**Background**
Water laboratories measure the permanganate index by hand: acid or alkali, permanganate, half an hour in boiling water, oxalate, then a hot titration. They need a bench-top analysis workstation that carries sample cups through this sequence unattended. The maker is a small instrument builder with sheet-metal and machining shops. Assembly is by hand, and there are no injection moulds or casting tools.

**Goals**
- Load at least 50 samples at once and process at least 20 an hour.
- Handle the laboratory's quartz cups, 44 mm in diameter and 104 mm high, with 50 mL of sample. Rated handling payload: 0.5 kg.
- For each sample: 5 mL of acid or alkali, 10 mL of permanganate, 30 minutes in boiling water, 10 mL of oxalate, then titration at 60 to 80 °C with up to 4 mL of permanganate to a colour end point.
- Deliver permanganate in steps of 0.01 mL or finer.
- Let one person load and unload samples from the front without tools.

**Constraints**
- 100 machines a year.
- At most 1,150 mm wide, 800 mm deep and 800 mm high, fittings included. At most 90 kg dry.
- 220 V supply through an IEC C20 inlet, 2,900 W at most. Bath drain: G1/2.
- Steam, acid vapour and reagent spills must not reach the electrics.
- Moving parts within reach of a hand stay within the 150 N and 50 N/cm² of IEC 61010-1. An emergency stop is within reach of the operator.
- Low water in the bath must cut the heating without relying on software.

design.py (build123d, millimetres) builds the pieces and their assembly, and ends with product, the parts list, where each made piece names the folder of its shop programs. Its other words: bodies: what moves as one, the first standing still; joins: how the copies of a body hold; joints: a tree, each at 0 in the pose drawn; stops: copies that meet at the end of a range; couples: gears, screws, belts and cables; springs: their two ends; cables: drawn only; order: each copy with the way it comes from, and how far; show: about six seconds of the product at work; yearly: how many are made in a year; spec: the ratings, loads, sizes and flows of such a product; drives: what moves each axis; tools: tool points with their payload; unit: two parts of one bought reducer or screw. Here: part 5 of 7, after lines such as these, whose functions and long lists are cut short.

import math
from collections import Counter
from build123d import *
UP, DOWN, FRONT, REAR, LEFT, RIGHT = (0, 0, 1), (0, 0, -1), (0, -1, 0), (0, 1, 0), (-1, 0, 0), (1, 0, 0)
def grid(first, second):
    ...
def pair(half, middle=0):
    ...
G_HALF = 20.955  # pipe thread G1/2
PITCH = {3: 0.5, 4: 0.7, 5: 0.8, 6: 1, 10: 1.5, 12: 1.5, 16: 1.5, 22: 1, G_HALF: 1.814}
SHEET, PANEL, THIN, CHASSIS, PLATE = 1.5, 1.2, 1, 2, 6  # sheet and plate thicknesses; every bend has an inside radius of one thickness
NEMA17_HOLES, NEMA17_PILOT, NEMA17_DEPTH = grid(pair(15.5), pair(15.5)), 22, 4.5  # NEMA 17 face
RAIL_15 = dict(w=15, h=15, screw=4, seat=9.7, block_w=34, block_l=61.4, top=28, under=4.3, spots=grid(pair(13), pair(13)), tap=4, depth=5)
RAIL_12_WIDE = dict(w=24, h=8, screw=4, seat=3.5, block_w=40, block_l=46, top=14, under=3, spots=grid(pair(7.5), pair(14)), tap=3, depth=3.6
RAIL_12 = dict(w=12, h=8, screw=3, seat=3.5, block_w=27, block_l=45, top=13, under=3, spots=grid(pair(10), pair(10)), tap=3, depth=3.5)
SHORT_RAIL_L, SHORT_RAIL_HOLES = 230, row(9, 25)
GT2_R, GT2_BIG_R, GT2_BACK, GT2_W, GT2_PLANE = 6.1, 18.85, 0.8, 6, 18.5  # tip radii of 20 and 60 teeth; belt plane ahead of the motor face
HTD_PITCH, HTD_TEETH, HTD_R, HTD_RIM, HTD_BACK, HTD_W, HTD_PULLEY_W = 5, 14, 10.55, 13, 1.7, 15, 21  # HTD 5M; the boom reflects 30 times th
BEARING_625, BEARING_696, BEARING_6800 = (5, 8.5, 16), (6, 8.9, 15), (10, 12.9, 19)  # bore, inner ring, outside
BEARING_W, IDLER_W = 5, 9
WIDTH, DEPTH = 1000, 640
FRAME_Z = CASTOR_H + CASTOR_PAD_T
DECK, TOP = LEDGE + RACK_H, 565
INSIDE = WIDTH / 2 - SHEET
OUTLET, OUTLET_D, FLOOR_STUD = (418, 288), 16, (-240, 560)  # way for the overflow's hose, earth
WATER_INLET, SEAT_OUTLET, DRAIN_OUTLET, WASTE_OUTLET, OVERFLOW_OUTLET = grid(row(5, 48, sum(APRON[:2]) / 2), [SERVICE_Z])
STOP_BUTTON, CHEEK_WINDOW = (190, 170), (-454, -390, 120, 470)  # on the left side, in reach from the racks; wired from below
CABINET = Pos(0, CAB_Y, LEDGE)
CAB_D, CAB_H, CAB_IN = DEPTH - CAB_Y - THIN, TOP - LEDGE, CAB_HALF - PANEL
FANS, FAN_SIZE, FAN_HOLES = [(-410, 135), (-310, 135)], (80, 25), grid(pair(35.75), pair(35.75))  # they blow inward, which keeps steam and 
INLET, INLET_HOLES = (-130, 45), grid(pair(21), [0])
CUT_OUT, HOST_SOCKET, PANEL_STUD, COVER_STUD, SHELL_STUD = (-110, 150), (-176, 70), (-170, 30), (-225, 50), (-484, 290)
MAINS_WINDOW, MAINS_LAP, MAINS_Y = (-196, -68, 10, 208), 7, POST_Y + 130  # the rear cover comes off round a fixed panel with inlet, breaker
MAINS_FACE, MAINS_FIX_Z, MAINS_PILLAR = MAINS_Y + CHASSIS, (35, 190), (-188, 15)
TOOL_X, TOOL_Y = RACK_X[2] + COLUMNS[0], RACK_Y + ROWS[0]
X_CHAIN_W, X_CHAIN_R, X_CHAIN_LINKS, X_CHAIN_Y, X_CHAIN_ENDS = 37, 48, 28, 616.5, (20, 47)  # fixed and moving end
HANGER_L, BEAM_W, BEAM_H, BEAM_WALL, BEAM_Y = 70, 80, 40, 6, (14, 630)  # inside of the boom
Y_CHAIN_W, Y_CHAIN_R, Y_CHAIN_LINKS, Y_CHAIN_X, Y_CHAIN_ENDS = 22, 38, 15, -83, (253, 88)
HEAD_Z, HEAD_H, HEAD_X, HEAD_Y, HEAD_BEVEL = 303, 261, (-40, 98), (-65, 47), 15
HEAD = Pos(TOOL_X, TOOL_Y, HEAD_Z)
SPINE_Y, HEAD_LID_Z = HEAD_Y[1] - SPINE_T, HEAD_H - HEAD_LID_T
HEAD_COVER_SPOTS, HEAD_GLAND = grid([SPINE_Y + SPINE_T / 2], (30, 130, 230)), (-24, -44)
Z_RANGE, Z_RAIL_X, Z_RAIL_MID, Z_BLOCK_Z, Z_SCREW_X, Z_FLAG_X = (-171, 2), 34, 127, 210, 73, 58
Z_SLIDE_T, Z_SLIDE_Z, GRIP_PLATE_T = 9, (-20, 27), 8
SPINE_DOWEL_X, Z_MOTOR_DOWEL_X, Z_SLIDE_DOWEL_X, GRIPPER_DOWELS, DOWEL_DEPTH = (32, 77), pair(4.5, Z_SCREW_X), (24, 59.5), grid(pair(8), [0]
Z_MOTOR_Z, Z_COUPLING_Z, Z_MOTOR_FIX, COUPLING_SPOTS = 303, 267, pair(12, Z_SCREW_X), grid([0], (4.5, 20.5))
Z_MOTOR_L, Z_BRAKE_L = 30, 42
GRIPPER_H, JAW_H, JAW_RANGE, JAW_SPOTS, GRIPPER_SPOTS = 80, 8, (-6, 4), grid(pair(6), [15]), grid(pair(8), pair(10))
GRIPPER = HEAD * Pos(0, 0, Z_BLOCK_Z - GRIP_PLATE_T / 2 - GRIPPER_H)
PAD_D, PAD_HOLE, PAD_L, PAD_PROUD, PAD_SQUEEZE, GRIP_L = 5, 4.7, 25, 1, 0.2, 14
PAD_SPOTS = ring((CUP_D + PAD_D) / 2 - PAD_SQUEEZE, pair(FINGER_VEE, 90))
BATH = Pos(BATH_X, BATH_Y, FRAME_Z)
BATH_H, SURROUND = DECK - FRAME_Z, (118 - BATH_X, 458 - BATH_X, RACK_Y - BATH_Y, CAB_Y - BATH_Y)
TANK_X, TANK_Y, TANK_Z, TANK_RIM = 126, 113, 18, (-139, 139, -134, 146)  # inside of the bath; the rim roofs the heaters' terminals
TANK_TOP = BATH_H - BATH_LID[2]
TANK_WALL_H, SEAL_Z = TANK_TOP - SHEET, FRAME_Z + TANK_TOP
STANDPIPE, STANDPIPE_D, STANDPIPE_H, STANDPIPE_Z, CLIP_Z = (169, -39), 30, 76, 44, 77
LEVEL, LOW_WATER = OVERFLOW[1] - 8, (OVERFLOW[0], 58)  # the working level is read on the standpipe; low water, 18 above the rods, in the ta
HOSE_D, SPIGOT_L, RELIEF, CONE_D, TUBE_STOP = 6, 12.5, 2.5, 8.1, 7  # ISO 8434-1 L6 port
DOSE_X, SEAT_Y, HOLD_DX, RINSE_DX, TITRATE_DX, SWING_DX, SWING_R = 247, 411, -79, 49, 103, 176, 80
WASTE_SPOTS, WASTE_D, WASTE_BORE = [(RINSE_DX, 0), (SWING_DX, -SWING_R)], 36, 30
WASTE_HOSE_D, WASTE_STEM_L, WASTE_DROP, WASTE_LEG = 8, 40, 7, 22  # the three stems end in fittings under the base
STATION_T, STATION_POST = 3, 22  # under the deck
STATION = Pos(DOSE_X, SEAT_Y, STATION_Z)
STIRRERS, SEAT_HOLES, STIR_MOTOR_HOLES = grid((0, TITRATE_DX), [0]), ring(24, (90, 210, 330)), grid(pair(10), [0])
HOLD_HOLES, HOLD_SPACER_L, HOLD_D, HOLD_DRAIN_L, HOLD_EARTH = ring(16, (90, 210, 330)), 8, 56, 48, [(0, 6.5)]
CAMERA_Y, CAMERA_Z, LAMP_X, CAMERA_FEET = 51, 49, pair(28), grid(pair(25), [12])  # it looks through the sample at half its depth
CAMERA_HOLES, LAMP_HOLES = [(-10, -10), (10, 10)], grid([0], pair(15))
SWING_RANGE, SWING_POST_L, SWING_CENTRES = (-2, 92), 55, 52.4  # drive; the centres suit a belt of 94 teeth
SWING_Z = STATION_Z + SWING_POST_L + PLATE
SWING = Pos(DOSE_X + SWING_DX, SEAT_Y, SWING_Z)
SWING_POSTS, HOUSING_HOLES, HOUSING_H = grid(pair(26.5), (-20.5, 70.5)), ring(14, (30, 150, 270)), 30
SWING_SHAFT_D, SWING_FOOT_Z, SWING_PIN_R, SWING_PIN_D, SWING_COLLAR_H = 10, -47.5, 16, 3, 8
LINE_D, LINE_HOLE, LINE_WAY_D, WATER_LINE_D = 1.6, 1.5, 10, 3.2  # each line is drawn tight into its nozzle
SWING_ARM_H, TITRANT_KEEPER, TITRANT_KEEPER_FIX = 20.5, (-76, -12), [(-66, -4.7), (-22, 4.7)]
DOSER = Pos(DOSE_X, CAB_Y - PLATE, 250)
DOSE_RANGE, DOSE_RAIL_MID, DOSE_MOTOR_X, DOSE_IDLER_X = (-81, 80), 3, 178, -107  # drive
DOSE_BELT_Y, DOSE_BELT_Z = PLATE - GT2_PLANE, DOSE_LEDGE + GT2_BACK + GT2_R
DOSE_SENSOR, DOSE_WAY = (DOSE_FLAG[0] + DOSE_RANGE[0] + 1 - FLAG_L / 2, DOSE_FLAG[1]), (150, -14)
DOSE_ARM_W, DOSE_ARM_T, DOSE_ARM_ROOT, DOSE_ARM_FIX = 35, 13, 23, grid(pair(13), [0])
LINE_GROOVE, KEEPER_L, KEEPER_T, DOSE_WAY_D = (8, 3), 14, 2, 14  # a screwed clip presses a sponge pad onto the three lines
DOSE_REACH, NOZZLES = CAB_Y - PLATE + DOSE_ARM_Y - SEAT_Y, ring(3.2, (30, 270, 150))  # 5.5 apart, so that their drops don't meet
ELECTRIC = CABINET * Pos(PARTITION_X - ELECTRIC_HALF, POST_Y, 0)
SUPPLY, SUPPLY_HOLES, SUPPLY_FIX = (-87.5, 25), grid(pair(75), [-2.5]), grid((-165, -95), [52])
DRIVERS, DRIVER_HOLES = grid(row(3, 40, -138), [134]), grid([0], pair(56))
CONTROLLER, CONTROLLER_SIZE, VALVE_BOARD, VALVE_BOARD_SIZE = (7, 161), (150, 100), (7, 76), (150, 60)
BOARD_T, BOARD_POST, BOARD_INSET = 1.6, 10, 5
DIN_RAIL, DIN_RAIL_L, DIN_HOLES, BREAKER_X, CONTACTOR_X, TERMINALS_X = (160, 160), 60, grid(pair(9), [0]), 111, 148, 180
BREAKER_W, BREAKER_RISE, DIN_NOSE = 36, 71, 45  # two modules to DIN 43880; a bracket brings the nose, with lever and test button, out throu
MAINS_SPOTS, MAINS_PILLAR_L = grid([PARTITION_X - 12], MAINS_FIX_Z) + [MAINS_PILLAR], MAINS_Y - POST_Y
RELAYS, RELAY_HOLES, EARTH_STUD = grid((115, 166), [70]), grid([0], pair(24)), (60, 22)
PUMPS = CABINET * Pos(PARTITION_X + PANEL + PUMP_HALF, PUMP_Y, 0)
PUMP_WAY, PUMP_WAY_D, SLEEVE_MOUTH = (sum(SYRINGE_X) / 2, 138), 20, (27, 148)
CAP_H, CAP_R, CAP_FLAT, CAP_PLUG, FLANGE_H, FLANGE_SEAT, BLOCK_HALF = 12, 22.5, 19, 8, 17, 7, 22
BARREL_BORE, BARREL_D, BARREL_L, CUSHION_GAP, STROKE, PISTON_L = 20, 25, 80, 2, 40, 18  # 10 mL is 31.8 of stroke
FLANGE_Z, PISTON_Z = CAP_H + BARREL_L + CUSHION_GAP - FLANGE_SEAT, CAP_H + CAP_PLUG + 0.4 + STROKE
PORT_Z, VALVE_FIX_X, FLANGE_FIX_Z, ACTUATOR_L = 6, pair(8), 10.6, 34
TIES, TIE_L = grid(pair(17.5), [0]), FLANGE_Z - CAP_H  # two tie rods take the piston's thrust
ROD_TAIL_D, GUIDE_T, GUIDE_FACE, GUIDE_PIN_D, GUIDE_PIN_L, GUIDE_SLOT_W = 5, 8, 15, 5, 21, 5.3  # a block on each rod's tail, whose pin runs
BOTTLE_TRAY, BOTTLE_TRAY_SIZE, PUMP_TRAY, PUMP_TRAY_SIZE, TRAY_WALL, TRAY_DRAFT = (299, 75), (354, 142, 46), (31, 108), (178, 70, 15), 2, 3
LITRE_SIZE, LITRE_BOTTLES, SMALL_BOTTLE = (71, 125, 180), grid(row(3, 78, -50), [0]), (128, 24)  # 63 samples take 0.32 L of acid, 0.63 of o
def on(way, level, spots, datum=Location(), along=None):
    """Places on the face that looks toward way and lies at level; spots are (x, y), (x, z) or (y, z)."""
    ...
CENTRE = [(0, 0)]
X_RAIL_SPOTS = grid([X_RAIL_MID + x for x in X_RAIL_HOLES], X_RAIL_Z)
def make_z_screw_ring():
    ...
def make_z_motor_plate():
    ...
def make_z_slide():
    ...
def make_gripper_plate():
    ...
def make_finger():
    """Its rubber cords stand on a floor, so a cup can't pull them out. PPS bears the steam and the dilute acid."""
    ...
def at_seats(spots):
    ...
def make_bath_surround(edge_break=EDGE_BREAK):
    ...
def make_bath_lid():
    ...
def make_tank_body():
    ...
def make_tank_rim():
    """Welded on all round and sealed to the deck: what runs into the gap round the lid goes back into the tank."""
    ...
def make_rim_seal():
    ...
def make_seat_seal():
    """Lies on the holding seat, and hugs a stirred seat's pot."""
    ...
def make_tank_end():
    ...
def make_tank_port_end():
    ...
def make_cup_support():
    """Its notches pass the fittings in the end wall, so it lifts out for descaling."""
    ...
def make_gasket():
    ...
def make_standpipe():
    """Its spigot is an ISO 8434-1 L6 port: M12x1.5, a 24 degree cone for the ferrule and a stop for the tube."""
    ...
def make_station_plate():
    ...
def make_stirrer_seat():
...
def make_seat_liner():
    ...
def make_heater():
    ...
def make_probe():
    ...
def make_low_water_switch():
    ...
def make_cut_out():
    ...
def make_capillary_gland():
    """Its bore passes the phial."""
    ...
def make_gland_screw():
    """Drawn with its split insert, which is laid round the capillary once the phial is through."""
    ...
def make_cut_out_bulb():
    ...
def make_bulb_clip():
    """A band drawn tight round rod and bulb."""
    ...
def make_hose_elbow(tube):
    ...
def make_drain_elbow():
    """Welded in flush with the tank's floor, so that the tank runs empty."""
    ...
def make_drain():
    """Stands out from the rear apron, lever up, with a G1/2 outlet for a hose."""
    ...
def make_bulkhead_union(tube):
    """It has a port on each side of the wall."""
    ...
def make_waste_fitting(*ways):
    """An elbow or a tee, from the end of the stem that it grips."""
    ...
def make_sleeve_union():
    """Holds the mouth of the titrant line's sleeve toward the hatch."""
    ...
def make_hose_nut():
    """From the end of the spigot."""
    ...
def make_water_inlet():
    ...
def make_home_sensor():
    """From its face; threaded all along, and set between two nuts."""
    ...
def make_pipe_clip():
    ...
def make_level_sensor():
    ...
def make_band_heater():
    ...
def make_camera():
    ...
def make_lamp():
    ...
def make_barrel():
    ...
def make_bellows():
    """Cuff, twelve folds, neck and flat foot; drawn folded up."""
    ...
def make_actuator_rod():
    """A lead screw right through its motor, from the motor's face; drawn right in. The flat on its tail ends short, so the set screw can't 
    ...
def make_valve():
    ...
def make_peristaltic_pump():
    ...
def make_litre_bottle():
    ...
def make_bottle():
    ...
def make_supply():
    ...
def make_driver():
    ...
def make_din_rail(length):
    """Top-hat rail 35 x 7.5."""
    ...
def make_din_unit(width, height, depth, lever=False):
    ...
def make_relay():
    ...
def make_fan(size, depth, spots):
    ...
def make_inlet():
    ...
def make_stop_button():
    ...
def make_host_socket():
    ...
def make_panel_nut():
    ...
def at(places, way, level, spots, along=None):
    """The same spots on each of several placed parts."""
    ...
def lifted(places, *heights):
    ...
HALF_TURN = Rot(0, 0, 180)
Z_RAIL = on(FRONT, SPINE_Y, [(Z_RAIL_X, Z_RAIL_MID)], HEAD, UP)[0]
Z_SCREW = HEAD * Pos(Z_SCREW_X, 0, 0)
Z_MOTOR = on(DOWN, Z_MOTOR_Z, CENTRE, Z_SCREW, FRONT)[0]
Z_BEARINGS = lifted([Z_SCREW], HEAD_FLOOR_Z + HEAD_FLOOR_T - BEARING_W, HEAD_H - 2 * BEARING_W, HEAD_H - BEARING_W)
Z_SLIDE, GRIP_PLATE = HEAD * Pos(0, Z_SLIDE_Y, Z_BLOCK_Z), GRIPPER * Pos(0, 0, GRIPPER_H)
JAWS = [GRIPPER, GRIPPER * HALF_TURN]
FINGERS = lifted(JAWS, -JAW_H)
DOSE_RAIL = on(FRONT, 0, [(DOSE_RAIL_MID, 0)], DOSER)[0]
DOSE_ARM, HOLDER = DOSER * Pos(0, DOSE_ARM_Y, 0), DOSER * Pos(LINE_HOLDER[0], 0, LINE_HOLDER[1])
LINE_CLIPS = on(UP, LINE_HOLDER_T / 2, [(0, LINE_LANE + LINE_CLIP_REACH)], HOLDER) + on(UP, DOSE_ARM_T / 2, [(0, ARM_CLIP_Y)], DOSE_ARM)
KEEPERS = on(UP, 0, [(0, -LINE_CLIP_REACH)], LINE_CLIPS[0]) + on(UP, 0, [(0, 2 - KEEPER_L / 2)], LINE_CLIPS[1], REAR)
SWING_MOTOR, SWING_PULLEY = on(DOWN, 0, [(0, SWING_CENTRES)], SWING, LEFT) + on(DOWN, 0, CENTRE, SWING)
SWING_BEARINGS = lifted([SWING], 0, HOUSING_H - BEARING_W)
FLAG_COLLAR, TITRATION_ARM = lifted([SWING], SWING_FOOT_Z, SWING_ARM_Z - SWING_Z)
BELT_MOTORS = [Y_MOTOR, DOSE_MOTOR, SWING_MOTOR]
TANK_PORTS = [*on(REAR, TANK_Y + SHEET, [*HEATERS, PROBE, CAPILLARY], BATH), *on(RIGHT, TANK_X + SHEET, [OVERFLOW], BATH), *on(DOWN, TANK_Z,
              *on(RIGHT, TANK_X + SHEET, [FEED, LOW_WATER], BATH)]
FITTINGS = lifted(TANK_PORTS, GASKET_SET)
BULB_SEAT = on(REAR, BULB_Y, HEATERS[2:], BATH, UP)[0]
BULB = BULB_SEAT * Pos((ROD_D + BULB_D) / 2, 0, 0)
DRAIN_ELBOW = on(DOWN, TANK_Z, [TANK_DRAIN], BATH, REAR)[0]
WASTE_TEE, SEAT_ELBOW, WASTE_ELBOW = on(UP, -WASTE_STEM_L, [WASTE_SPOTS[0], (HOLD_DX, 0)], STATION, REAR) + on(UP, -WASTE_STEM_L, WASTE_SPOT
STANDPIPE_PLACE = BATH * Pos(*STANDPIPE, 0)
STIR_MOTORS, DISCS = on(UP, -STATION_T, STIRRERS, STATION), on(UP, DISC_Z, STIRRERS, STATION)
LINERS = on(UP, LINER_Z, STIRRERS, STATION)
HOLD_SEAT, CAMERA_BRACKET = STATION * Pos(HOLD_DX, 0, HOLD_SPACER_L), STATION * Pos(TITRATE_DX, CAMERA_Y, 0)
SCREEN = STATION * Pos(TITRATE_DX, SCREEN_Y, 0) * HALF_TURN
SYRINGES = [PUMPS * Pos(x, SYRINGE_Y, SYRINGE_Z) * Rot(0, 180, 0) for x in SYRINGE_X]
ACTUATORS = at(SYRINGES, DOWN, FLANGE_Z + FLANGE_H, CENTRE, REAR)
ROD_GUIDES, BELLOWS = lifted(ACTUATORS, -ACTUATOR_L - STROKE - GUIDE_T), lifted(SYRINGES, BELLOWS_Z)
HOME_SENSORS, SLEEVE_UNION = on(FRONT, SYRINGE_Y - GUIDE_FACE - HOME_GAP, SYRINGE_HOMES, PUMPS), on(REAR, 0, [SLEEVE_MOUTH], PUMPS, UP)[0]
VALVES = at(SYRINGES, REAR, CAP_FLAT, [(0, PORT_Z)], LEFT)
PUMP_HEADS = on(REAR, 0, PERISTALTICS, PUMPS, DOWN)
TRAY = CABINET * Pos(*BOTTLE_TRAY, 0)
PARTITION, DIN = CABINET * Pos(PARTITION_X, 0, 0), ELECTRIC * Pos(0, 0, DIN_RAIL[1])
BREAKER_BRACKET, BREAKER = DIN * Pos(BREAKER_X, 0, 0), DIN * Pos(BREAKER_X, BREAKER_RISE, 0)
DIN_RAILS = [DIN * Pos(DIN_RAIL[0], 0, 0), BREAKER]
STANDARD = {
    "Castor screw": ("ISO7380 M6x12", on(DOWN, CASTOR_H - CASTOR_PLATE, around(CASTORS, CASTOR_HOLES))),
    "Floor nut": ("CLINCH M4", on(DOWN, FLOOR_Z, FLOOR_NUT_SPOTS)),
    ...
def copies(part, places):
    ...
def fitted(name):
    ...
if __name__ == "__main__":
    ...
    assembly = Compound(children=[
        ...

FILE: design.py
        HEAD * Pos(*HEAD_GLAND, HEAD_H) * make_gland(),  # Head gland-1
        Z_RAIL * make_rail(RAIL_12, SHORT_RAIL_L, SHORT_RAIL_HOLES),  # Z rail-1
        Z_RAIL * Pos(Z_BLOCK_Z - Z_RAIL_MID, 0, 0) * make_guide_block(RAIL_12),  # Z block-1
        Z_SCREW * make_lead_screw(),  # Lead screw-1
        GRIP_PLATE * Pos(Z_SCREW_X, 0, GRIP_PLATE_T) * make_lead_nut(),  # Lead nut-1
        *copies(make_inner_ring(BEARING_696), Z_BEARINGS),  # Z bearing inner
        *copies(make_outer_ring(BEARING_696), Z_BEARINGS),  # Z bearing outer
        *copies(make_z_screw_ring(), lifted([Z_SCREW], HEAD_LID_Z, HEAD_H)),  # Z screw ring
        Z_SCREW * Pos(0, 0, Z_COUPLING_Z) * make_coupling(),  # Coupling-1
        Z_SCREW * Pos(0, 0, Z_MOTOR_Z) * make_z_motor_plate(),  # Z motor plate-1
        Z_MOTOR * make_stepper(Z_MOTOR_L, Z_BRAKE_L),  # Z motor-1
        Z_MOTOR * make_motor_shaft(5, 24),  # Z motor shaft-1
        Z_SLIDE * make_z_slide(),  # Z slide-1
        GRIP_PLATE * make_gripper_plate(),  # Gripper plate-1
        GRIPPER * make_gripper(),  # Gripper-1
        GRIPPER * make_gripper_pinion(),  # Gripper pinion-1
        JAWS[0] * make_jaw(),  # Rear jaw-1
        JAWS[1] * make_jaw(),  # Front jaw-1
        *copies(make_finger(), FINGERS),  # Finger
        *copies(make_cord(PAD_D, PAD_L), at(FINGERS, UP, -PAD_L, PAD_SPOTS)),  # Finger pad
        BATH * make_bath_surround(),  # Bath surround-1
        BATH * Pos(0, 0, TANK_TOP) * make_bath_lid(),  # Bath lid-1
        BATH * make_tank_body(),  # Tank body-1
        BATH * Pos(0, 0, TANK_WALL_H) * make_tank_rim(),  # Tank rim-1
        BATH * Pos(0, 0, BATH_H - SHEET) * make_rim_seal(),  # Rim seal-1
        *copies(make_seat_seal(), on(DOWN, BATH_H - SHEET, at_seats(STIRRERS + [(HOLD_DX, 0)]), BATH)),  # Seat seal
        BATH * Pos(-TANK_X, 0, 0) * HALF_TURN * make_tank_end(),  # Tank end-1
        BATH * Pos(TANK_X, 0, 0) * make_tank_port_end(),  # Tank port end-1
        BATH * Pos(0, 0, TANK_Z + SHEET) * make_cup_support(),  # Cup support-1
        *copies(make_gasket(), TANK_PORTS),  # Gasket
        *copies(make_heater(), FITTINGS[:3]),  # Heater
        FITTINGS[3] * make_probe(),  # Bath probe-1
        FITTINGS[4] * make_capillary_gland(),  # Capillary gland-1
        FITTINGS[4] * Pos(0, 0, 6) * make_gland_screw(),  # Gland screw-1
        BULB * make_cut_out_bulb(),  # Cut-out phial-1
        *copies(make_bulb_clip(), lifted([BULB_SEAT], *pair(22))),  # Phial clip
        *copies(make_hose_elbow(HOSE_D), FITTINGS[5:7]),  # Hose elbow
        FITTINGS[7] * make_hose_elbow(WATER_LINE_D),  # Feed elbow-1
        FITTINGS[8] * make_low_water_switch(),  # Low-water switch-1
        DRAIN_ELBOW * make_drain_elbow(),  # Drain elbow-1
        Pos(*OUTLET, FRAME_Z) * make_grommet(SHEET, OUTLET_D),  # Outlet grommet-1
        on(REAR, DEPTH, [OVERFLOW_OUTLET])[0] * make_bulkhead_union(HOSE_D),  # Overflow union-1
        *copies(make_bulkhead_union(WASTE_HOSE_D), on(REAR, DEPTH, [SEAT_OUTLET, WASTE_OUTLET])),  # Waste union
        *copies(make_waste_fitting(RIGHT), [SEAT_ELBOW, WASTE_ELBOW]),  # Waste elbow
        WASTE_TEE * make_waste_fitting(LEFT, RIGHT),  # Waste tee-1
        on(REAR, DEPTH, [DRAIN_OUTLET], along=UP)[0] * make_drain(),  # Drain valve-1
        STANDPIPE_PLACE * Pos(0, 0, STANDPIPE_Z) * make_standpipe(),  # Standpipe-1
        on(DOWN, STANDPIPE_Z - SPIGOT_L, CENTRE, STANDPIPE_PLACE)[0] * make_hose_nut(),  # Hose nut-1
        on(REAR, DEPTH, [WATER_INLET])[0] * make_water_inlet(),  # Water inlet-1
        STANDPIPE_PLACE * Pos(0, 0, CLIP_Z) * make_pipe_clip(),  # Pipe clip-1
        STANDPIPE_PLACE * Pos(0, 0, LEVEL) * make_level_sensor(),  # Level sensor-1
        STATION * make_station_plate(),  # Station plate-1
        STATION * Pos(SWING_DX, 0, 0) * make_grommet(STATION_T, LINE_WAY_D),  # Line grommet-1
        *copies(make_stirrer_motor(), STIR_MOTORS),  # Stirrer motor
        *copies(make_motor_shaft(4, 18), [m * Rot(0, 0, -90) for m in STIR_MOTORS]),  # Stirrer shaft
        *copies(make_stirrer_disc(), DISCS),  # Stirrer disc
        *copies(make_stirrer_seat(), on(UP, 0, STIRRERS, STATION)),  # Stirrer seat
        *copies(make_seat_liner(), LINERS),  # Seat liner
        *copies(make_seat_insulator(), on(UP, -HOLD_SPACER_L, HOLD_HOLES, HOLD_SEAT)),  # Seat insulator
        HOLD_SEAT * make_holding_seat(),  # Holding seat-1
        HOLD_SEAT * Pos(0, 0, 18) * make_band_heater(),  # Band heater-1
        *copies(make_waste_cup(), on(UP, 0, WASTE_SPOTS, STATION)),  # Waste cup
        CAMERA_BRACKET * make_camera_bracket(),  # Camera bracket-1
        SCREEN * make_light_screen(),  # Light screen-1
        on(FRONT, 0, [(0, CAMERA_Z)], CAMERA_BRACKET)[0] * make_camera(),  # Camera-1
        *copies(make_lamp(), on(FRONT, 0, grid(LAMP_X, [CAMERA_Z]), CAMERA_BRACKET)),  # Lamp
        *copies(make_hex_spacer(SWING_POST_L, 0), on(UP, -PLATE - SWING_POST_L, SWING_POSTS, SWING)),  # Swing pillar
        SWING * make_swing_plate(),  # Swing plate-1
        SWING * make_swing_housing(),  # Swing housing-1
        *copies(make_inner_ring(BEARING_6800), SWING_BEARINGS),  # Swing bearing inner
        *copies(make_outer_ring(BEARING_6800), SWING_BEARINGS),  # Swing bearing outer
        SWING * make_swing_shaft(),  # Swing shaft-1
        SWING_PULLEY * make_swing_ring(),  # Swing ring-1
        SWING * Pos(0, 0, BEARING_W) * make_swing_sleeve(),  # Swing sleeve-1
        SWING_PULLEY * make_gt2_pulley(GT2_BIG_R, 60, SWING_SHAFT_D, 10),  # Swing pulley-1
        on(UP, -GT2_PLANE, CENTRE, SWING, REAR)[0] * make_belt(GT2_BIG_R, GT2_R, SWING_CENTRES, GT2_BACK, GT2_W),  # Swing belt-1
        *copies(make_stepper(34), BELT_MOTORS[1:]),  # Small motor
        *copies(make_motor_shaft(5, 24), BELT_MOTORS[1:]),  # Small motor shaft
        FLAG_COLLAR * make_flag_collar(),  # Flag collar-1
        SWING * Pos(0, 0, DECK - SWING_Z) * make_splash_collar(),  # Splash collar-1
        TITRATION_ARM * make_titration_arm(),  # Titration arm-1
        TITRATION_ARM * Pos(0, 0, SWING_ARM_H) * make_titrant_keeper(),  # Titrant keeper-1
        DOSER * make_dosing_plate(),  # Dosing plate-1
        DOSE_RAIL * make_rail(RAIL_12, SHORT_RAIL_L, SHORT_RAIL_HOLES),  # Dosing rail-1
        DOSE_RAIL * Pos(-DOSE_RAIL_MID, 0, 0) * make_guide_block(RAIL_12),  # Dosing block-1
        on(FRONT, DOSE_BELT_Y, [(DOSE_IDLER_X, DOSE_BELT_Z)], DOSER)[0] * make_belt(GT2_R, GT2_R, DOSE_MOTOR_X - DOSE_IDLER_X, GT2_BACK, GT2_W),  # Dosing belt-1
        DOSER * make_dosing_slide(),  # Dosing slide-1
        DOSE_ARM * make_dosing_arm(),  # Dosing arm-1
        DOSE_ARM * Pos(0, -DOSE_REACH, -DOSE_ARM_T / 2) * make_dosing_nozzle(),  # Dosing nozzle-1
        HOLDER * make_line_holder(),  # Line holder-1
        *copies(make_line_keeper(), KEEPERS),  # Line keeper
        *copies(make_line_clip(), LINE_CLIPS),  # Line clip
        on(FRONT, 0, [DOSE_WAY], DOSER)[0] * make_grommet(PLATE, DOSE_WAY_D),  # Dosing grommet-1
        DOSER * make_dosing_box(),  # Dosing box-1
        PUMPS * make_pump_panel(),  # Pump panel-1
        on(REAR, 0, [PUMP_WAY], PUMPS)[0] * make_grommet(CHASSIS, PUMP_WAY_D),  # Panel grommet-1
        SLEEVE_UNION * make_sleeve_union(),  # Sleeve union-1
        *copies(make_syringe_cap(), SYRINGES),  # Syringe cap
        *copies(make_barrel(), lifted(SYRINGES, CAP_H)),  # Barrel
        *copies(make_piston(), lifted(SYRINGES, PISTON_Z)),  # Piston
        *copies(make_bellows(), BELLOWS),  # Bellows
        *copies(make_syringe_flange(), lifted(SYRINGES, FLANGE_Z)),  # Syringe flange
        *copies(make_hex_spacer(TIE_L, 8), at(SYRINGES, UP, CAP_H, TIES)),  # Tie rod
        *copies(make_stepper(ACTUATOR_L, bore=6), ACTUATORS),  # Actuator
        *copies(make_actuator_rod(), ACTUATORS),  # Actuator rod
        *copies(make_rod_guide(), ROD_GUIDES),  # Rod guide
        *copies(make_guide_pin(), at(ROD_GUIDES, LEFT, DOWEL_DEPTH - GUIDE_FACE, [(0, GUIDE_T / 2)])),  # Guide pin
        *copies(make_valve(), VALVES),  # Valve
        *copies(make_home_sensor(), HOME_SENSORS),  # Home sensor
        *copies(make_peristaltic_pump(), PUMP_HEADS),  # Peristaltic pump
        CABINET * Pos(*PUMP_TRAY, 0) * make_pump_tray(),  # Pump tray-1
        TRAY * make_bottle_tray(),  # Bottle tray-1
        *copies(make_litre_bottle(), on(UP, TRAY_WALL, LITRE_BOTTLES, TRAY)),  # Litre bottle
        TRAY * Pos(*SMALL_BOTTLE, TRAY_WALL) * make_bottle(),  # Bottle-1
        ELECTRIC * make_electrical_plate(),  # Electrical plate-1
        ELECTRIC * make_supply_plate(),  # Supply plate-1
        ELECTRIC * Pos(SUPPLY[0], CHASSIS, SUPPLY[1]) * make_supply(),  # Power supply-1
        *copies(make_driver(), [ELECTRIC * Pos(x, 0, z) for x, z in DRIVERS]),  # Driver
        on(REAR, BOARD_POST - CHASSIS, [CONTROLLER], ELECTRIC, LEFT)[0] * make_controller_board(),  # Controller board-1
        on(REAR, BOARD_POST - CHASSIS, [VALVE_BOARD], ELECTRIC, LEFT)[0] * make_valve_board(),  # Valve board-1
        BREAKER_BRACKET * make_breaker_bracket(),  # Breaker bracket-1
        DIN_RAILS[0] * make_din_rail(DIN_RAIL_L),  # DIN rail-1
        BREAKER * make_din_rail(BREAKER_W),  # Breaker rail-1
        BREAKER * make_din_unit(BREAKER_W, 85, 74, lever=True),  # Breaker-1
        DIN * Pos(CONTACTOR_X, 0, 0) * make_din_unit(36, 81, 66),  # Contactor-1
        DIN * Pos(TERMINALS_X, 0, 0) * make_din_unit(18, 60, 46),  # Terminals-1
        *copies(make_relay(), [ELECTRIC * Pos(x, 0, z) for x, z in RELAYS]),  # Heater relay
        *copies(make_fan(*FAN_SIZE, FAN_HOLES), on(FRONT, CAB_D, FANS, CABINET)),  # Fan
        on(REAR, MAINS_FACE, [INLET], CABINET, LEFT)[0] * make_inlet(),  # Mains inlet-1
        on(REAR, MAINS_Y, [CUT_OUT], CABINET)[0] * make_cut_out(),  # Cut-out-1
        on(LEFT, -WIDTH / 2, [STOP_BUTTON])[0] * make_stop_button(),  # Stop button-1
        on(REAR, MAINS_FACE, [HOST_SOCKET], CABINET)[0] * make_host_socket(),  # Host socket-1
        *copies(make_panel_nut(), on(RIGHT, -INSIDE, [STOP_BUTTON]) + on(FRONT, MAINS_Y, [HOST_SOCKET], CABINET)),  # Panel nut
        *fitted("Castor screw"),  # Castor screw
        *fitted("Floor nut"),  # Floor nut
        *fitted("Station standoff"),  # Station standoff
        *fitted("Clip nut"),  # Clip nut
        *fitted("Clip screw"),  # Clip screw
        *fitted("Outlet nut"),  # Outlet nut
        *fitted("Water inlet nut"),  # Water inlet nut
        *fitted("Well fan screw"),  # Well fan screw
        *fitted("Well fan nut"),  # Well fan nut
        *fitted("Rack dome"),  # Rack dome
        *fitted("Post screw"),  # Post screw
        *fitted("Beam dowel"),  # Beam dowel
        *fitted("X beam screw"),  # X beam screw
        *fitted("X rail pin"),  # X rail pin
        *fitted("X rail screw"),  # X rail screw
        *fitted("X motor screw"),  # X motor screw
        *fitted("X pulley screw"),  # X pulley screw
        *fitted("X plate screw"),  # X plate screw
        *fitted("X idler axle"),  # X idler axle
        *fitted("X sensor screw"),  # X sensor screw
        *fitted("X block screw"),  # X block screw
        *fitted("Arm screw"),  # Arm screw
        *fitted("Arm dowel"),  # Arm dowel
        *fitted("X grip screw"),  # X grip screw
        *fitted("X cap screw"),  # X cap screw
        *fitted("X flag screw"),  # X flag screw
        *fitted("X chain screw"),  # X chain screw
        *fitted("Chain nut"),  # Chain nut
        *fitted("Chain end screw"),  # Chain end screw
        *fitted("Boom dowel"),  # Boom dowel
        *fitted("Boom screw"),  # Boom screw
        *fitted("Y rail screw"),  # Y rail screw
        *fitted("Y motor screw"),  # Y motor screw
        *fitted("Y plate screw"),  # Y plate screw
        *fitted("Y sensor screw"),  # Y sensor screw
        *fitted("Pulley screw"),  # Pulley screw
        *fitted("Idler axle"),  # Idler axle
        *fitted("Tray nut"),  # Tray nut
        *fitted("Tray screw"),  # Tray screw
        *fitted("Boom cover screw"),  # Boom cover screw
        *fitted("Y block screw"),  # Y block screw
        *fitted("Y clamp screw"),  # Y clamp screw
        *fitted("Y flag screw"),  # Y flag screw
        *fitted("Y chain screw"),  # Y chain screw
        *fitted("Neck dowel"),  # Neck dowel
        *fitted("Neck screw"),  # Neck screw
        *fitted("Spine dowel"),  # Spine dowel
        *fitted("Spine screw"),  # Spine screw
        *fitted("Z rail screw"),  # Z rail screw
        *fitted("Z sensor screw"),  # Z sensor screw
        *fitted("Z motor screw"),  # Z motor screw
        *fitted("Z screw nut"),  # Z screw nut
        *fitted("Keeper washer"),  # Keeper washer
        *fitted("Keeper screw"),  # Keeper screw
        *fitted("Coupling screw"),  # Coupling screw
        *fitted("Head cover screw"),  # Head cover screw
        *fitted("Z block screw"),  # Z block screw
        *fitted("Z slide dowel"),  # Z slide dowel
        *fitted("Z slide screw"),  # Z slide screw
        *fitted("Z flag screw"),  # Z flag screw
        *fitted("Lead nut screw"),  # Lead nut screw
        *fitted("Gripper dowel"),  # Gripper dowel
        *fitted("Gripper screw"),  # Gripper screw
        *fitted("Finger screw"),  # Finger screw
        *fitted("Shell nut"),  # Shell nut
        *fitted("Shell screw"),  # Shell screw
        *fitted("Shell foot screw"),  # Shell foot screw
        *fitted("Lid nut"),  # Lid nut
        *fitted("Lid screw"),  # Lid screw
        *fitted("Slot cover nut"),  # Slot cover nut
        *fitted("Slot cover screw"),  # Slot cover screw
        *fitted("Cut-out nut"),  # Cut-out nut
        *fitted("Mains panel screw"),  # Mains panel screw
        *fitted("Rear screw"),  # Rear screw
        *fitted("Hatch nut"),  # Hatch nut
        *fitted("Inlet nut"),  # Inlet nut
        *fitted("Inlet screw"),  # Inlet screw
        *fitted("Fan screw"),  # Fan screw
        *fitted("Fan nut"),  # Fan nut
        *fitted("Guard washer"),  # Guard washer
        *fitted("Guard screw"),  # Guard screw
        *fitted("Partition nut"),  # Partition nut
        *fitted("Partition screw"),  # Partition screw
        *fitted("Trough screw"),  # Trough screw
        *fitted("Electrical post screw"),  # Electrical post screw
        *fitted("Electrical wall screw"),  # Electrical wall screw
        *fitted("Gear nut"),  # Gear nut
        *fitted("Driver nut"),  # Driver nut
        *fitted("Supply screw"),  # Supply screw
        *fitted("Supply plate screw"),  # Supply plate screw
        *fitted("Driver screw"),  # Driver screw
        *fitted("Board standoff"),  # Board standoff
        *fitted("Board screw"),  # Board screw
        *fitted("Relay screw"),  # Relay screw
        *fitted("DIN rail screw"),  # DIN rail screw
        *fitted("Breaker bracket nut"),  # Breaker bracket nut
        *fitted("Breaker bracket screw"),  # Breaker bracket screw
        *fitted("Earth stud"),  # Earth stud
        *fitted("Earth washer"),  # Earth washer
        *fitted("Earth nut"),  # Earth nut
        *fitted("Pump panel nut"),  # Pump panel nut
        *fitted("Pump nut"),  # Pump nut
        *fitted("Pump panel screw"),  # Pump panel screw
        *fitted("Pump screw"),  # Pump screw
        *fitted("Syringe screw"),  # Syringe screw
        *fitted("Syringe washer"),  # Syringe washer
        *fitted("Tie washer"),  # Tie washer
        *fitted("Tie screw"),  # Tie screw
        *fitted("Actuator screw"),  # Actuator screw
        *fitted("Rod guide screw"),  # Rod guide screw
        *fitted("Valve screw"),  # Valve screw
        *fitted("Barrel seal"),  # Barrel seal
        *fitted("Piston seal"),  # Piston seal
        *fitted("Barrel cushion"),  # Barrel cushion
        *fitted("Home sensor nut"),  # Home sensor nut
        *fitted("Sleeve union nut"),  # Sleeve union nut
        *fitted("Tank nut"),  # Tank nut
        *fitted("Lid pin nut"),  # Lid pin nut
        *fitted("Lid pin"),  # Lid pin
        *fitted("Tank screw"),  # Tank screw
        *fitted("Fitting nut"),  # Fitting nut
        *fitted("Surround nut"),  # Surround nut
        *fitted("Surround screw"),  # Surround screw
        *fitted("Station screw"),  # Station screw
        *fitted("Stirrer motor screw"),  # Stirrer motor screw
        *fitted("Disc screw"),  # Disc screw
        *fitted("Magnet"),  # Magnet
        *fitted("Seat screw"),  # Seat screw
        *fitted("Holding seat screw"),  # Holding seat screw
        *fitted("Seat earth washer"),  # Seat earth washer
        *fitted("Seat earth screw"),  # Seat earth screw
        *fitted("Waste cup nut"),  # Waste cup nut
        *fitted("Camera screw"),  # Camera screw
        *fitted("Camera bracket screw"),  # Camera bracket screw
        *fitted("Swing sensor screw"),  # Swing sensor screw
        *fitted("Stop nut"),  # Stop nut
        *fitted("Pillar foot screw"),  # Pillar foot screw
        *fitted("Swing plate screw"),  # Swing plate screw
        *fitted("Housing screw"),  # Housing screw
        *fitted("Swing motor screw"),  # Swing motor screw
        *fitted("Flag pin"),  # Flag pin
        *fitted("Collar screw"),  # Collar screw
        *fitted("Hub screw"),  # Hub screw
        *fitted("Titrant keeper screw"),  # Titrant keeper screw
        *fitted("Dosing plate screw"),  # Dosing plate screw
        *fitted("Dosing rail screw"),  # Dosing rail screw
        *fitted("Dosing sensor screw"),  # Dosing sensor screw
        *fitted("Dosing motor screw"),  # Dosing motor screw
        *fitted("Dosing block screw"),  # Dosing block screw
        *fitted("Dosing clamp screw"),  # Dosing clamp screw
        *fitted("Dosing flag screw"),  # Dosing flag screw
        *fitted("Dosing arm screw"),  # Dosing arm screw
        *fitted("Line holder screw"),  # Line holder screw
        *fitted("Line clip screw"),  # Line clip screw
        *fitted("Dosing box screw"),  # Dosing box screw
    ])


# ================================================================ product
WHITE, BLACK, BRIGHT, VIOLET = "#eef2f8 paint", "black anodised", "anodised aluminium", "clear #4b45d2 plastic"
STEEL, MILD, PLATE_ALLOY, SHEET_ALLOY, STAINLESS, ACID_PROOF, ACETAL = "steel DC01", "mild steel S235", "aluminium 6061-T6", "aluminium 5052-H32", "stainless steel 304", "stainless steel 316", "acetal (POM)"
MADE = [
    (MILD, WHITE, ["Frame rail", "Cross tube", "End tube", "Castor pad", "Floor spout"]),
    (MILD, "nickel", ["Rod guide"]),
    (STEEL, WHITE, ["Floor", "Well plate", "Skirt", "Left cheek", "Right cheek", "Cabinet shell", "Cabinet lid", "Rear cover", "Mains panel", "Hatch"]),
    ("galvanised steel DX51D", "zinc steel", ["Partition", "Supply plate", "Breaker bracket"]),
    (SHEET_ALLOY, "aluminium", ["Chain trough", "Electrical plate"]),
    ("acrylic", "#a5d2cb plastic", ["Front strip"]),
    ("acrylic", VIOLET, ["Guard front", "Guard side", "Guard strip"]),
    ("PP", "#f2f5fa plastic", ["Rack floor", "Rack hole plate", "Rack side", "Rack front", "Rack back", "Standpipe", "Waste cup", "Bottle tray", "Pump tray"]),
    (PLATE_ALLOY, BRIGHT, ["Post", "X beam", "X motor spacer", "X motor plate", "X idler", "X carriage", "X belt grip", "Boom arm", "Boom beam", "Y motor plate", "Y idler plate",
                           "Y carriage", "Head spine", "Head floor", "Z motor plate", "Z slide", "Gripper plate", "Stirrer disc", "Holding seat", "Swing plate", "Swing housing", "Flag collar",
                           "Dosing plate", "Line holder"]),
    (PLATE_ALLOY, BLACK, ["Head lid", "Splash collar", "Titration arm", "Dosing slide", "Dosing arm"]),
    (SHEET_ALLOY, WHITE, ["Boom tray", "Boom cover", "Boom end", "Head cover", "Dosing box", "Light screen"]),
    (SHEET_ALLOY, "#55565a paint", ["Slot cover"]),
    (SHEET_ALLOY, BRIGHT, ["Station plate"]),
    (SHEET_ALLOY, BLACK, ["Titrant keeper", "Line clip"]),
    (STAINLESS, WHITE, ["Bath surround"]),
    (STAINLESS, "stainless steel", ["X belt cap", "X flag", "Home flag", "X chain bracket", "Y chain bracket", "Camera bracket", "Pump panel", "Boom shim"]),
    ("stainless steel 303", "stainless steel", ["X idler foot", "X idler sleeve", "Idler foot", "Z screw ring", "Swing shaft", "Swing ring", "Swing sleeve"]),
    (ACID_PROOF, "stainless steel", ["Tank body", "Tank end", "Tank port end", "Tank rim", "Cup support"]),
    ("PPS-GF40", "#1c1c1e plastic", ["Finger", "Syringe cap"]),
    ("PP", "#1c1c1e plastic", ["Stirrer seat"]),
    (ACETAL, "#f2f2ee plastic", ["Syringe flange", "Guide pin"]),
    ("PTFE", "#f2f5fa plastic", ["Bath lid", "Seat insulator", "Piston"]),
    ("PTFE", "#1c1c1e plastic", ["Dosing nozzle"]),
    ("rubber EPDM", "black rubber", ["Gasket"]),
    ("foam", "#e6e8ec rubber", ["Rim seal", "Seat seal"]),
    ("FR4", "green", ["Controller board", "Valve board"]),
]


def thread(male, d, way, level, spots, length, pitch=None):
    """Threads that start on a face and run into the part, or, if male, along it."""
    starts = [place.position for place in on(way, level, spots)]
    return [{"male": male, "d": d, "pitch": pitch or PITCH[d], "from": tuple(p), "to": tuple(p - Vector(way) * length)} for p in starts]


def bought(name, finish, material, grams, threads=()):
    return {"bought": name, "finish": finish, "material": material, "grams": grams, "threads": list(threads)}


def unit(name, *parts):
    """The fixed and the moving part of something that is sold as one."""
    return {piece: bought(name, *rest) for piece, *rest in parts}


def guide(axis, name, size, rail_grams, block_grams):
    return unit(name, (f"{axis} rail", "steel", "steel", rail_grams), (f"{axis} block", "steel", "steel", block_grams, thread(False, size["tap"], UP, size["top"], size["spots"], size["depth"])))


def motor(piece, name, grams, threads, shaft_grams=5):
    return unit(name, (piece, "black paint", "steel", grams, threads), (f"{piece} shaft", "steel", "steel", shaft_grams))


FACE_17, GLAND_THREAD = thread(False, 3, UP, 0, NEMA17_HOLES, NEMA17_DEPTH), thread(True, 16, UP, 0, CENTRE, 13)
GREY, DARK, AMBER = "#c9cbcd plastic", "#202124 plastic", "#7a4318 plastic"
CASTOR = "levelling castor, wheel 58, plate 90 x 90, 150 kg"
GRIPPER_NAME = "servo motor parallel gripper with rack and pinion, 24 V 0.5 A, self-locking, stroke 20, 15 N, IP54 with stainless jaws"
BOUGHT = {
    "Castor plate": bought(CASTOR, "#35373b paint", "steel", 300), "Castor fork": bought(CASTOR, "#3c3f43 paint", "aluminium", 480), "Castor wheel": bought(CASTOR, "#45484c plastic", "PA6", 80),
    "Floor grommet": bought("grommet 30 x 1.5", "black rubber", "rubber", 3), "Partition grommet": bought("grommet 30 x 1.2", "black rubber", "rubber", 3),
    "Tube bush": bought("cable bush 26 x 40", "black rubber", "rubber", 6), "Panel grommet": bought("grommet 20 x 2", "black rubber", "rubber", 2),
    "Line grommet": bought("grommet 10 x 3", "black rubber", "rubber", 1), "Trough grommet": bought("grommet 30 x 1.5, EPDM", "black rubber", "rubber EPDM", 3),
    "Outlet grommet": bought("grommet 16 x 1.5, EPDM", "black rubber", "rubber EPDM", 1), "Dosing grommet": bought("grommet 14 x 6, EPDM", "black rubber", "rubber EPDM", 1),
    "X chain": bought(f"fixed end link, sold on its drag chain 10 x 30, R{X_CHAIN_R}, {X_CHAIN_LINKS} links of 20", DARK, "PA6", 7),
    "Y chain": bought(f"fixed end link, sold on its drag chain 10 x 15, R{Y_CHAIN_R}, {Y_CHAIN_LINKS} links of 20", DARK, "PA6", 5),
    "X chain end": bought("moving end link for drag chain 10 x 30", DARK, "PA6", 7), "Y chain end": bought("moving end link for drag chain 10 x 15", DARK, "PA6", 5),
    "Signal cable tie": bought("cable tie 100 x 2.5", DARK, "PA6", 0.2), "Motor cable tie": bought("cable tie 150 x 2.5", DARK, "PA6", 0.3),

    "Water inlet": bought("bulkhead union M10, tail for 4 mm hose to 1/4-28 fitting for 3.2 mm tube", "stainless steel", ACID_PROOF, 14, thread(True, 10, UP, 0, CENTRE, 12)),
    "Hose nut": bought("compression nut M12x1.5 with ferrule for 6 mm tube", GREY, "PP", 2, thread(False, 12, DOWN, -7, CENTRE, 10)),
    "Drain valve": bought("bulkhead ball valve M16x1.5, compression port for 10 mm tube, G1/2 outlet", "stainless steel", ACID_PROOF, 140, GLAND_THREAD + thread(False, G_HALF, UP, 44, CENTRE, 10)),
    "Drain elbow": bought("weld-in compression elbow for 10 mm tube", "stainless steel", ACID_PROOF, 60),
    "Overflow union": bought("bulkhead compression union M16x1.5 for 6 mm tube on both sides", "stainless steel", ACID_PROOF, 55, GLAND_THREAD),
    "Waste union": bought("bulkhead push-in union M16x1.5 for 8 mm tube on both sides, FKM seals", GREY, "PP", 8, GLAND_THREAD),
    "Waste elbow": bought("push-in elbow for 8 mm tube, FKM seals", GREY, "PP", 6), "Waste tee": bought("push-in tee for 8 mm tube, FKM seals", GREY, "PP", 8),
    "Sleeve union": bought("bulkhead push-in union M10 for 4 mm tube, bored through", GREY, "PP", 2, thread(True, 10, UP, 0, CENTRE, 12)),
    "Thumb screw": bought("knurled thumb screw DIN 464 M4x6", "stainless steel", "stainless steel", 8, thread(True, 4, UP, 0, CENTRE, 6)),
    "Seat liner": bought("flat-bottom borosilicate tube 50 x 89 with rim 56", "clear", "glass", 69),
    "Cup": bought("quartz sample cup 44 x 104", "clear", "glass", 41), "Stir bar": bought("PTFE stir bar 6 x 20", "white plastic", "PTFE", 2),
    **guide("X", "linear guide HGR15 x 880 with two HGH15CA blocks", RAIL_15, 1270, 180), **guide("Y", "linear guide MGW12 x 470 with two C blocks, stainless", RAIL_12_WIDE, 660, 70),
    **guide("Z", "linear guide MGN12 x 230 with H block, stainless", RAIL_12, 150, 54), **guide("Dosing", "linear guide MGN12 x 230 with H block, sealed, stainless", RAIL_12, 150, 54),
    **motor("X motor", "closed-loop stepper motor NEMA 23, 2 N m, 4 A, 1000-line encoder", 1200, [], 12),
    **motor("Y motor", "closed-loop stepper motor NEMA 17, 0.5 N m, 2 A, 1000-line encoder", 420, FACE_17),
    **motor("Z motor", "closed-loop stepper motor NEMA 17, 0.2 N m, 1.2 A, encoder and 24 V power-off brake", 500, FACE_17),
    **motor("Small motor", "stepper motor NEMA 17, 0.25 N m, 0.8 A", 220, FACE_17),
    **unit("non-captive linear stepper actuator NEMA 17, 0.8 A, lead 2, stroke 40, 200 N, ends machined", ("Actuator", "black paint", "steel", 240, FACE_17),
           ("Actuator rod", "stainless steel", "stainless steel", 29, thread(True, 4, DOWN, FLANGE_Z + FLANGE_H - PISTON_Z - PISTON_L, CENTRE, 8))),
    **unit("brushless motor with built-in driver 24 V 3 W, PWM speed input and tacho output", ("Stirrer motor", "black paint", "steel", 55, thread(False, 3, UP, 0, STIR_MOTOR_HOLES, 5)), ("Stirrer shaft", "steel", "steel", 3)),
    "X pulley": bought("timing pulley HTD 5M, 14 teeth, bore 8", "aluminium", "aluminium", 17, thread(False, 4, RIGHT, HTD_R, [(0, 8)], HTD_R - 4)),
    "Pulley": bought("timing pulley GT2, 20 teeth, bore 5", "aluminium", "aluminium", 6, thread(False, 3, RIGHT, 8, [(0, GT2_PLANE - 8)], 5.5)),
    "Swing pulley": bought("timing pulley GT2, 60 teeth, bore 10", "aluminium", "aluminium", 30, thread(False, 3, RIGHT, 10, [(0, GT2_PLANE - 8)], 5)),
    **unit("idler pulley GT2 with ball bearings, bore 5", ("Idler hub", "stainless steel", "stainless steel", 3), ("Idler wheel", "aluminium", "aluminium", 3)),
    "X belt": bought("timing belt HTD 5M x 15, cut to length", "black rubber", "rubber", 110), "Y belt": bought("timing belt GT2 x 6, cut to length", "black rubber", "rubber", 8),
    "Dosing belt": bought("timing belt GT2 x 6, 610 long", "black rubber", "rubber", 5), "Swing belt": bought("timing belt GT2 x 6, 94 teeth", "black rubber", "rubber", 2),
    "Belt clamp": bought("toothed clamp plate GT2 with belt channel", "aluminium", "aluminium", 4),
    **{f"{name} bearing {part}": {"bought": f"BEARING {number}"} for name, number in (("X", 625), ("Z", 696), ("Swing", 6800)) for part in ("inner", "outer")},
    "Buffer": bought("stop pin 10 x 10, rubber on a steel core with M4 stud", "black rubber", "rubber", 3, thread(True, 4, UP, 0, CENTRE, 5.5)),
    "Stop pin": bought("stop pin 14 x 20, rubber on a steel core with M6 stud", "black rubber", "rubber", 12, thread(True, 6, UP, 0, CENTRE, 5.5)),
    "Home sensor": bought("inductive proximity sensor M5x0.5, range 1.5, 24 V 10 mA, NPN, IP67", "stainless steel", "stainless steel", 6, thread(True, 5, DOWN, 0, CENTRE, 30, 0.5)),
    "Slot sensor": bought("slot photo sensor 24 V 15 mA, NPN", DARK, "PC", 3),
    "Tray hanger": bought("hexagon spacer M4 x 70, male-female", "aluminium", "aluminium", 8, thread(False, 4, DOWN, 0, CENTRE, 10) + thread(True, 4, DOWN, HANGER_L, CENTRE, 6)),
    "Swing pillar": bought("hexagon spacer M4 x 55", "stainless steel", "stainless steel", 16, thread(False, 4, DOWN, 0, CENTRE, 10) + thread(False, 4, UP, SWING_POST_L, CENTRE, 10)),
    "Tie rod": bought("hexagon spacer M4 x 75, male-female", "stainless steel", "stainless steel", 28, thread(False, 4, DOWN, 0, CENTRE, 10) + thread(True, 4, DOWN, TIE_L, CENTRE, 8)),
    "Mains pillar": bought("hexagon spacer M4 x 130, male-female", "zinc steel", "steel", 42, thread(False, 4, DOWN, 0, CENTRE, 10) + thread(True, 4, DOWN, MAINS_PILLAR_L, CENTRE, 6)),
    "Head gland": {"bought": "GLAND M12", "finish": DARK},
    **unit("lead screw Tr10x4 with polymer nut, ends machined", ("Lead screw", "stainless steel", "stainless steel", 150, thread(True, 6, UP, Z_COUPLING_Z, CENTRE, Z_COUPLING_Z - HEAD_H)),
           ("Lead nut", "#d8cfae plastic", ACETAL, 5)),
    "Coupling": bought("beam coupling 5 to 5", "aluminium", "aluminium", 15, thread(False, 3, FRONT, -9.5, COUPLING_SPOTS, 7)),
    **unit(GRIPPER_NAME, ("Gripper", "black paint", "aluminium", 290, thread(False, 3, UP, GRIPPER_H, GRIPPER_SPOTS, 6)), ("Gripper pinion", "stainless steel", "stainless steel", 1),
           *[(jaw, "stainless steel", ACID_PROOF, 20, thread(False, 3, DOWN, -JAW_H, JAW_SPOTS, 6)) for jaw in ("Rear jaw", "Front jaw")]),
    "Finger pad": bought("EPDM round cord 5 x 25", "black rubber", "rubber EPDM", 0.6),
    "Line keeper": bought("self-adhesive EPDM sponge strip 7.5 x 2 x 14", "black rubber", "foam", 0.1),
    "Heater": bought("immersion heater 220 V 800 W, 316 sheath, M16x1.5, potted terminal cap", "stainless steel", ACID_PROOF, 130, GLAND_THREAD),
    "Bath probe": bought("PT100 temperature probe, class A, four-wire, sheath 4 x 60, M16x1.5", "stainless steel", ACID_PROOF, 48, GLAND_THREAD),
    "Low-water switch": bought("optical level sensor M16x1.5 with glass tip, to 125 C, 24 V 15 mA, NPN, on when wet, 1 s delay", "stainless steel", ACID_PROOF, 50, GLAND_THREAD),
    "Cut-out": bought("manual-reset capillary thermal cut-out 130 C, 250 V 16 A, fail-safe, M10 bush", GREY, "PBT-GF30", 85, thread(True, 10, DOWN, 0, CENTRE, 9)),
    "Cut-out phial": bought("phial 4 x 70 on 1.5 m of capillary, comes with the cut-out", "stainless steel", ACID_PROOF, 5),
    "Capillary gland": bought("capillary gland M16x1.5, body of bore 5", "stainless steel", ACID_PROOF, 35, GLAND_THREAD + thread(False, 10, UP, 6, CENTRE, 9, 1)),
    "Gland screw": bought("pressure screw M10x1 with split PTFE insert for capillaries of 1 to 2 mm", "stainless steel", ACID_PROOF, 10, thread(True, 10, UP, 0, CENTRE, 7, 1)),
    "Phial clip": bought("stepless ear clip 13 x 7", "stainless steel", ACID_PROOF, 1),
    "Hose elbow": bought("bulkhead compression elbow M16x1.5 for 6 mm tube", "stainless steel", ACID_PROOF, 45, GLAND_THREAD),
    "Feed elbow": bought("bulkhead compression elbow M16x1.5 for 3.2 mm tube", "stainless steel", ACID_PROOF, 45, GLAND_THREAD),
    "Pipe clip": bought("pipe clip 30", GREY, "PP", 5), "Level sensor": bought("clip-on capacitive level sensor 24 V 5 mA", DARK, "PC", 12),
    "Band heater": bought("clamp-on band heater 56 x 40, 220 V 120 W with limit thermostat, four-wire PT100 sensor and thermal fuse", "stainless steel", STAINLESS, 110),
    "Camera": bought("USB colour camera 5 V 1 W with lens", DARK, "aluminium", 30, thread(False, 3, DOWN, 0, CAMERA_HOLES, 6)),
    "Lamp": bought("white LED lamp 24 V 0.5 W", "white plastic", "aluminium", 9, thread(False, 3, DOWN, 0, LAMP_HOLES, 6)),
    "Barrel": bought("precision-bore glass tube 20 x 25 x 80", "clear", "glass", 31), "Bellows": bought("bellows 18 x 28 with cuff 9 and flange 22, extends to 75", "#b9c8e4 plastic", "silicone", 3),
    "Valve": bought("three-way PTFE solenoid valve 24 V 2.5 W, face seal and 1/4-28 ports", "#d9cfb4 plastic", "PTFE", 55),
    "Peristaltic pump": bought("peristaltic pump 24 V 5 W, with 1/4-28 fittings and ferrules for 1.6 and 3.2 mm tube", "#2f62b0 plastic", "PC", 110),
    "Litre bottle": bought("rectangular amber reagent bottle 1 L with bored cap", AMBER, "HDPE", 115), "Bottle": bought("amber reagent bottle 500 mL with bored cap", AMBER, "HDPE", 55),
    "Power supply": bought("power supply 220 V to 24 V 14.6 A 350 W, fused, with terminal cover", "aluminium", "aluminium", 760, thread(False, 4, FRONT, 0, SUPPLY_HOLES, 5)),
    "Driver": bought("closed-loop stepper driver 24 V, 0.5 to 5.6 A peak, RS485 Modbus RTU with built-in indexer, stall alarm and brake output", "black paint", "aluminium", 230),
    "DIN rail": bought("DIN rail 35 x 7.5, 60 long", "zinc steel", "steel", 22), "Breaker rail": bought("DIN rail 35 x 7.5, 36 long", "zinc steel", "steel", 13),
    "Breaker": bought("circuit breaker 220 V 16 A with 30 mA residual-current trip, clip-on", GREY, "PA6", 190),
    "Contactor": bought("contactor 4-pole 25 A, 24 V coil, clip-on", GREY, "PA6", 210), "Terminals": bought("terminal blocks N and PE 4 mm2, clip-on", "#5d9a4a plastic", "PA6", 35),
    "Heater relay": bought("solid-state relay 220 V 25 A with finger cover", DARK, "PBT-GF30", 95),
    "Fan": bought("fan 80 x 25, 24 V 2 W", DARK, "PBT-GF30", 75), "Well fan": bought("fan 50 x 10, 24 V 1 W, IP55", DARK, "PBT-GF30", 20),
    "Mains inlet": bought("filtered mains inlet IEC C20 with switch, 250 V 16 A", DARK, "PA6", 130),
    "Stop button": bought("emergency stop button 22 mm, 24 V 3 A, two break contacts", "#c8201a plastic", "PA6", 45, thread(True, 22, UP, 0, CENTRE, 12)),
    "Host socket": bought("panel USB socket 22 mm with hub", DARK, "PA6", 20, thread(True, 22, UP, 0, CENTRE, 12)),
    "Panel nut": bought("panel nut M22x1", DARK, "PA6", 2, thread(False, 22, DOWN, 0, CENTRE, 5)),
}


def some(name, *numbers):
    return [f"{name}-{k}" for k in numbers]


def first(name, count):
    return some(name, *range(1, count + 1))


def ones(*names):
    return [f"{name}-1" for name in names]


def every(*names):
    return [copy for name in names for copy in first(name, len(STANDARD[name][1]))]


def joined(how, these, *those):
    return [[a, b, how] for a in these for b in those]


def point(place, x=0, y=0, z=0):
    return [round(v, 2) for v in (place * Pos(x, y, z)).position]


def axis_of(place):
    return [round(v, 3) for v in place.z_axis.direction]


def above(x, y):
    return {"X": x - TOOL_X, "Y": y - TOOL_Y}


def hinge(name, base, place, **more):
    return {"name": name, "type": "hinge", "on": base, "moves": name, "at": point(place), "axis": axis_of(place), **more}


def slide(name, base, moves, place, way, span, **more):
    return {"name": name, "type": "slide", "on": base, "moves": moves, "at": point(place), "axis": way, "range": span, **more}


def put(names, way=None, travel=60, **more):
    return {"put": [names] if isinstance(names, str) else names, **({"from": way, "travel": travel} if way else {}), **more}


def group(name, *steps):
    return {"group": name, "steps": list(steps)}


def fix(name, *numbers):
    """Standard parts go in along their own axes, one step for each direction."""
    ways = {}
    for k, place in enumerate(STANDARD[name][1], 1):
        if k in numbers or not numbers:
            ways.setdefault(tuple(axis_of(place)), []).append(f"{name}-{k}")
    kind, size = STANDARD[name][0].split()
    return [put(names, way, 4 if kind == "CLINCH" else 45) for way, names in ways.items()]


def fix_rail(name, blocks, shift, *covered, among=None):
    """The blocks are run aside for the screws that lie under them."""
    free = [k for k in among or range(1, len(STANDARD[name][1]) + 1) if k not in covered]
    return fix(name, *free) + [{**step, "aside": dict.fromkeys(blocks, shift)} for step in fix(name, *covered)]


def x_rail_steps(k):
    blocks = some("X block", k, k + 2)
    return [put([f"X rail-{k}", *blocks], REAR, 130), *fix_rail("X rail screw", blocks, (200, 0, 0), 12 + k, 14 + k, among=range(k, len(X_RAIL_SPOTS) + 1, 2))]


def chain_end_steps(k, name):
    return [*fix("Chain nut", 2 * k - 1, 2 * k), put(f"{name}-1", UP, 20), *fix("Chain end screw", 2 * k - 1, 2 * k)]


def line_clip_steps(k):
    return [group(f"line clip {k}", put(f"Line clip-{k}"), put(f"Line keeper-{k}", DOWN)), put(f"@line clip {k}", UP), *fix("Line clip screw", 2 * k - 1, 2 * k)]


def earth_point(k):
    return fix("Earth stud", k) + fix("Earth washer", k) + fix("Earth nut", k)


def bearing(name, k):
    return some(f"{name} bearing inner", k) + some(f"{name} bearing outer", k)


def rack_pieces(k):
    return some("Rack floor", k) + some("Rack hole plate", 2 * k - 1, 2 * k) + some("Rack side", 2 * k - 1, 2 * k) + some("Rack front", k) + some("Rack back", k)


def rack_steps(k, *loading):
    floor, guide_plate, top, left, right, near, far = rack_pieces(k)
    return [group(f"rack {k}", put(floor), put(left, LEFT), put(right, RIGHT), put(guide_plate, UP, 90), put(top, UP), put(near, FRONT), put(far, REAR), *loading), put(f"@rack {k}", path=[[0, 0, 3], [0, -500, 0]])]


def syringe_steps(k):
    screws, two, piece = range(4 * k - 3, 4 * k + 1), (2 * k - 1, 2 * k), lambda name: f"{name}-{k}"
    return [group(f"syringe {k}", put(piece("Syringe flange")), put(piece("Bellows"), UP, 40), put([piece("Actuator"), piece("Actuator rod")], DOWN, 90), *fix("Actuator screw", *screws),
                  group(f"rod guide {k}", put(piece("Rod guide")), put(piece("Guide pin"), FRONT, 20)), put(f"@rod guide {k}", DOWN, 20), *fix("Rod guide screw", k),
                  put(some("Tie rod", *two), UP, 20), put(piece("Barrel cushion"), UP, 110),
                  put(piece("Piston"), UP, 60), put(piece("Piston seal"), UP, 60), put(piece("Barrel"), UP, 110),
                  group(f"cap {k}", put(piece("Syringe cap")), put(piece("Barrel seal"), DOWN, 10)), put(f"@cap {k}", UP, 20),
                  *fix("Tie washer", *two), *fix("Tie screw", *two), put(piece("Valve"), REAR, 20), *fix("Valve screw", *two)),
            put(f"@syringe {k}", REAR, 60), *fix("Syringe washer", *two), *[{**step, "travel": 55} for step in fix("Syringe screw", *two)]]


BODIES = {
    "frame": ["Floor-1"],
    **{f"castor {k}": some("Castor fork", k) for k in range(1, 5)}, **{f"wheel {k}": some("Castor wheel", k) for k in range(1, 5)},
    "rack 1": rack_pieces(1), "rack 2": rack_pieces(2), "rack 3": rack_pieces(3) + first("Cup", 7) + first("Stir bar", 7),
    "x motor": ones("X motor shaft", "X pulley", "X pulley screw"),
    "x idler": ones("X idler") + first("X bearing outer", 2),
    "boom": ones("X carriage", "X belt grip", "X belt cap", "X flag", "X chain bracket", "Boom beam", "Y rail", "Y motor plate", "Y idler plate", "Y motor", "Idler foot", "Idler hub", "Idler axle",
                 "Y belt", "Boom tray", "Boom cover", "Boom shim") + first("X block", 4) + first("Boom arm", 2) + first("Tray hanger", 4) + first("Boom end", 2) + some("Stop pin", 3, 4) + some("Slot sensor", 3)
    + ones("X chain end", "Y chain") + some("Chain nut", 3, 4, 5, 6) + some("Chain end screw", 3, 4, 5, 6) + first("Signal cable tie", 2) + first("Motor cable tie", 2)
    + every("X block screw", "Arm screw", "Arm dowel", "X grip screw", "X cap screw", "X flag screw", "X chain screw", "Boom dowel", "Boom screw", "Y rail screw", "Y motor screw", "Y plate screw",
            "Y sensor screw", "Tray nut", "Tray screw", "Boom cover screw"),
    "y motor": ones("Y motor shaft", "Pulley", "Pulley screw"),
    "y idler": ones("Idler wheel"),
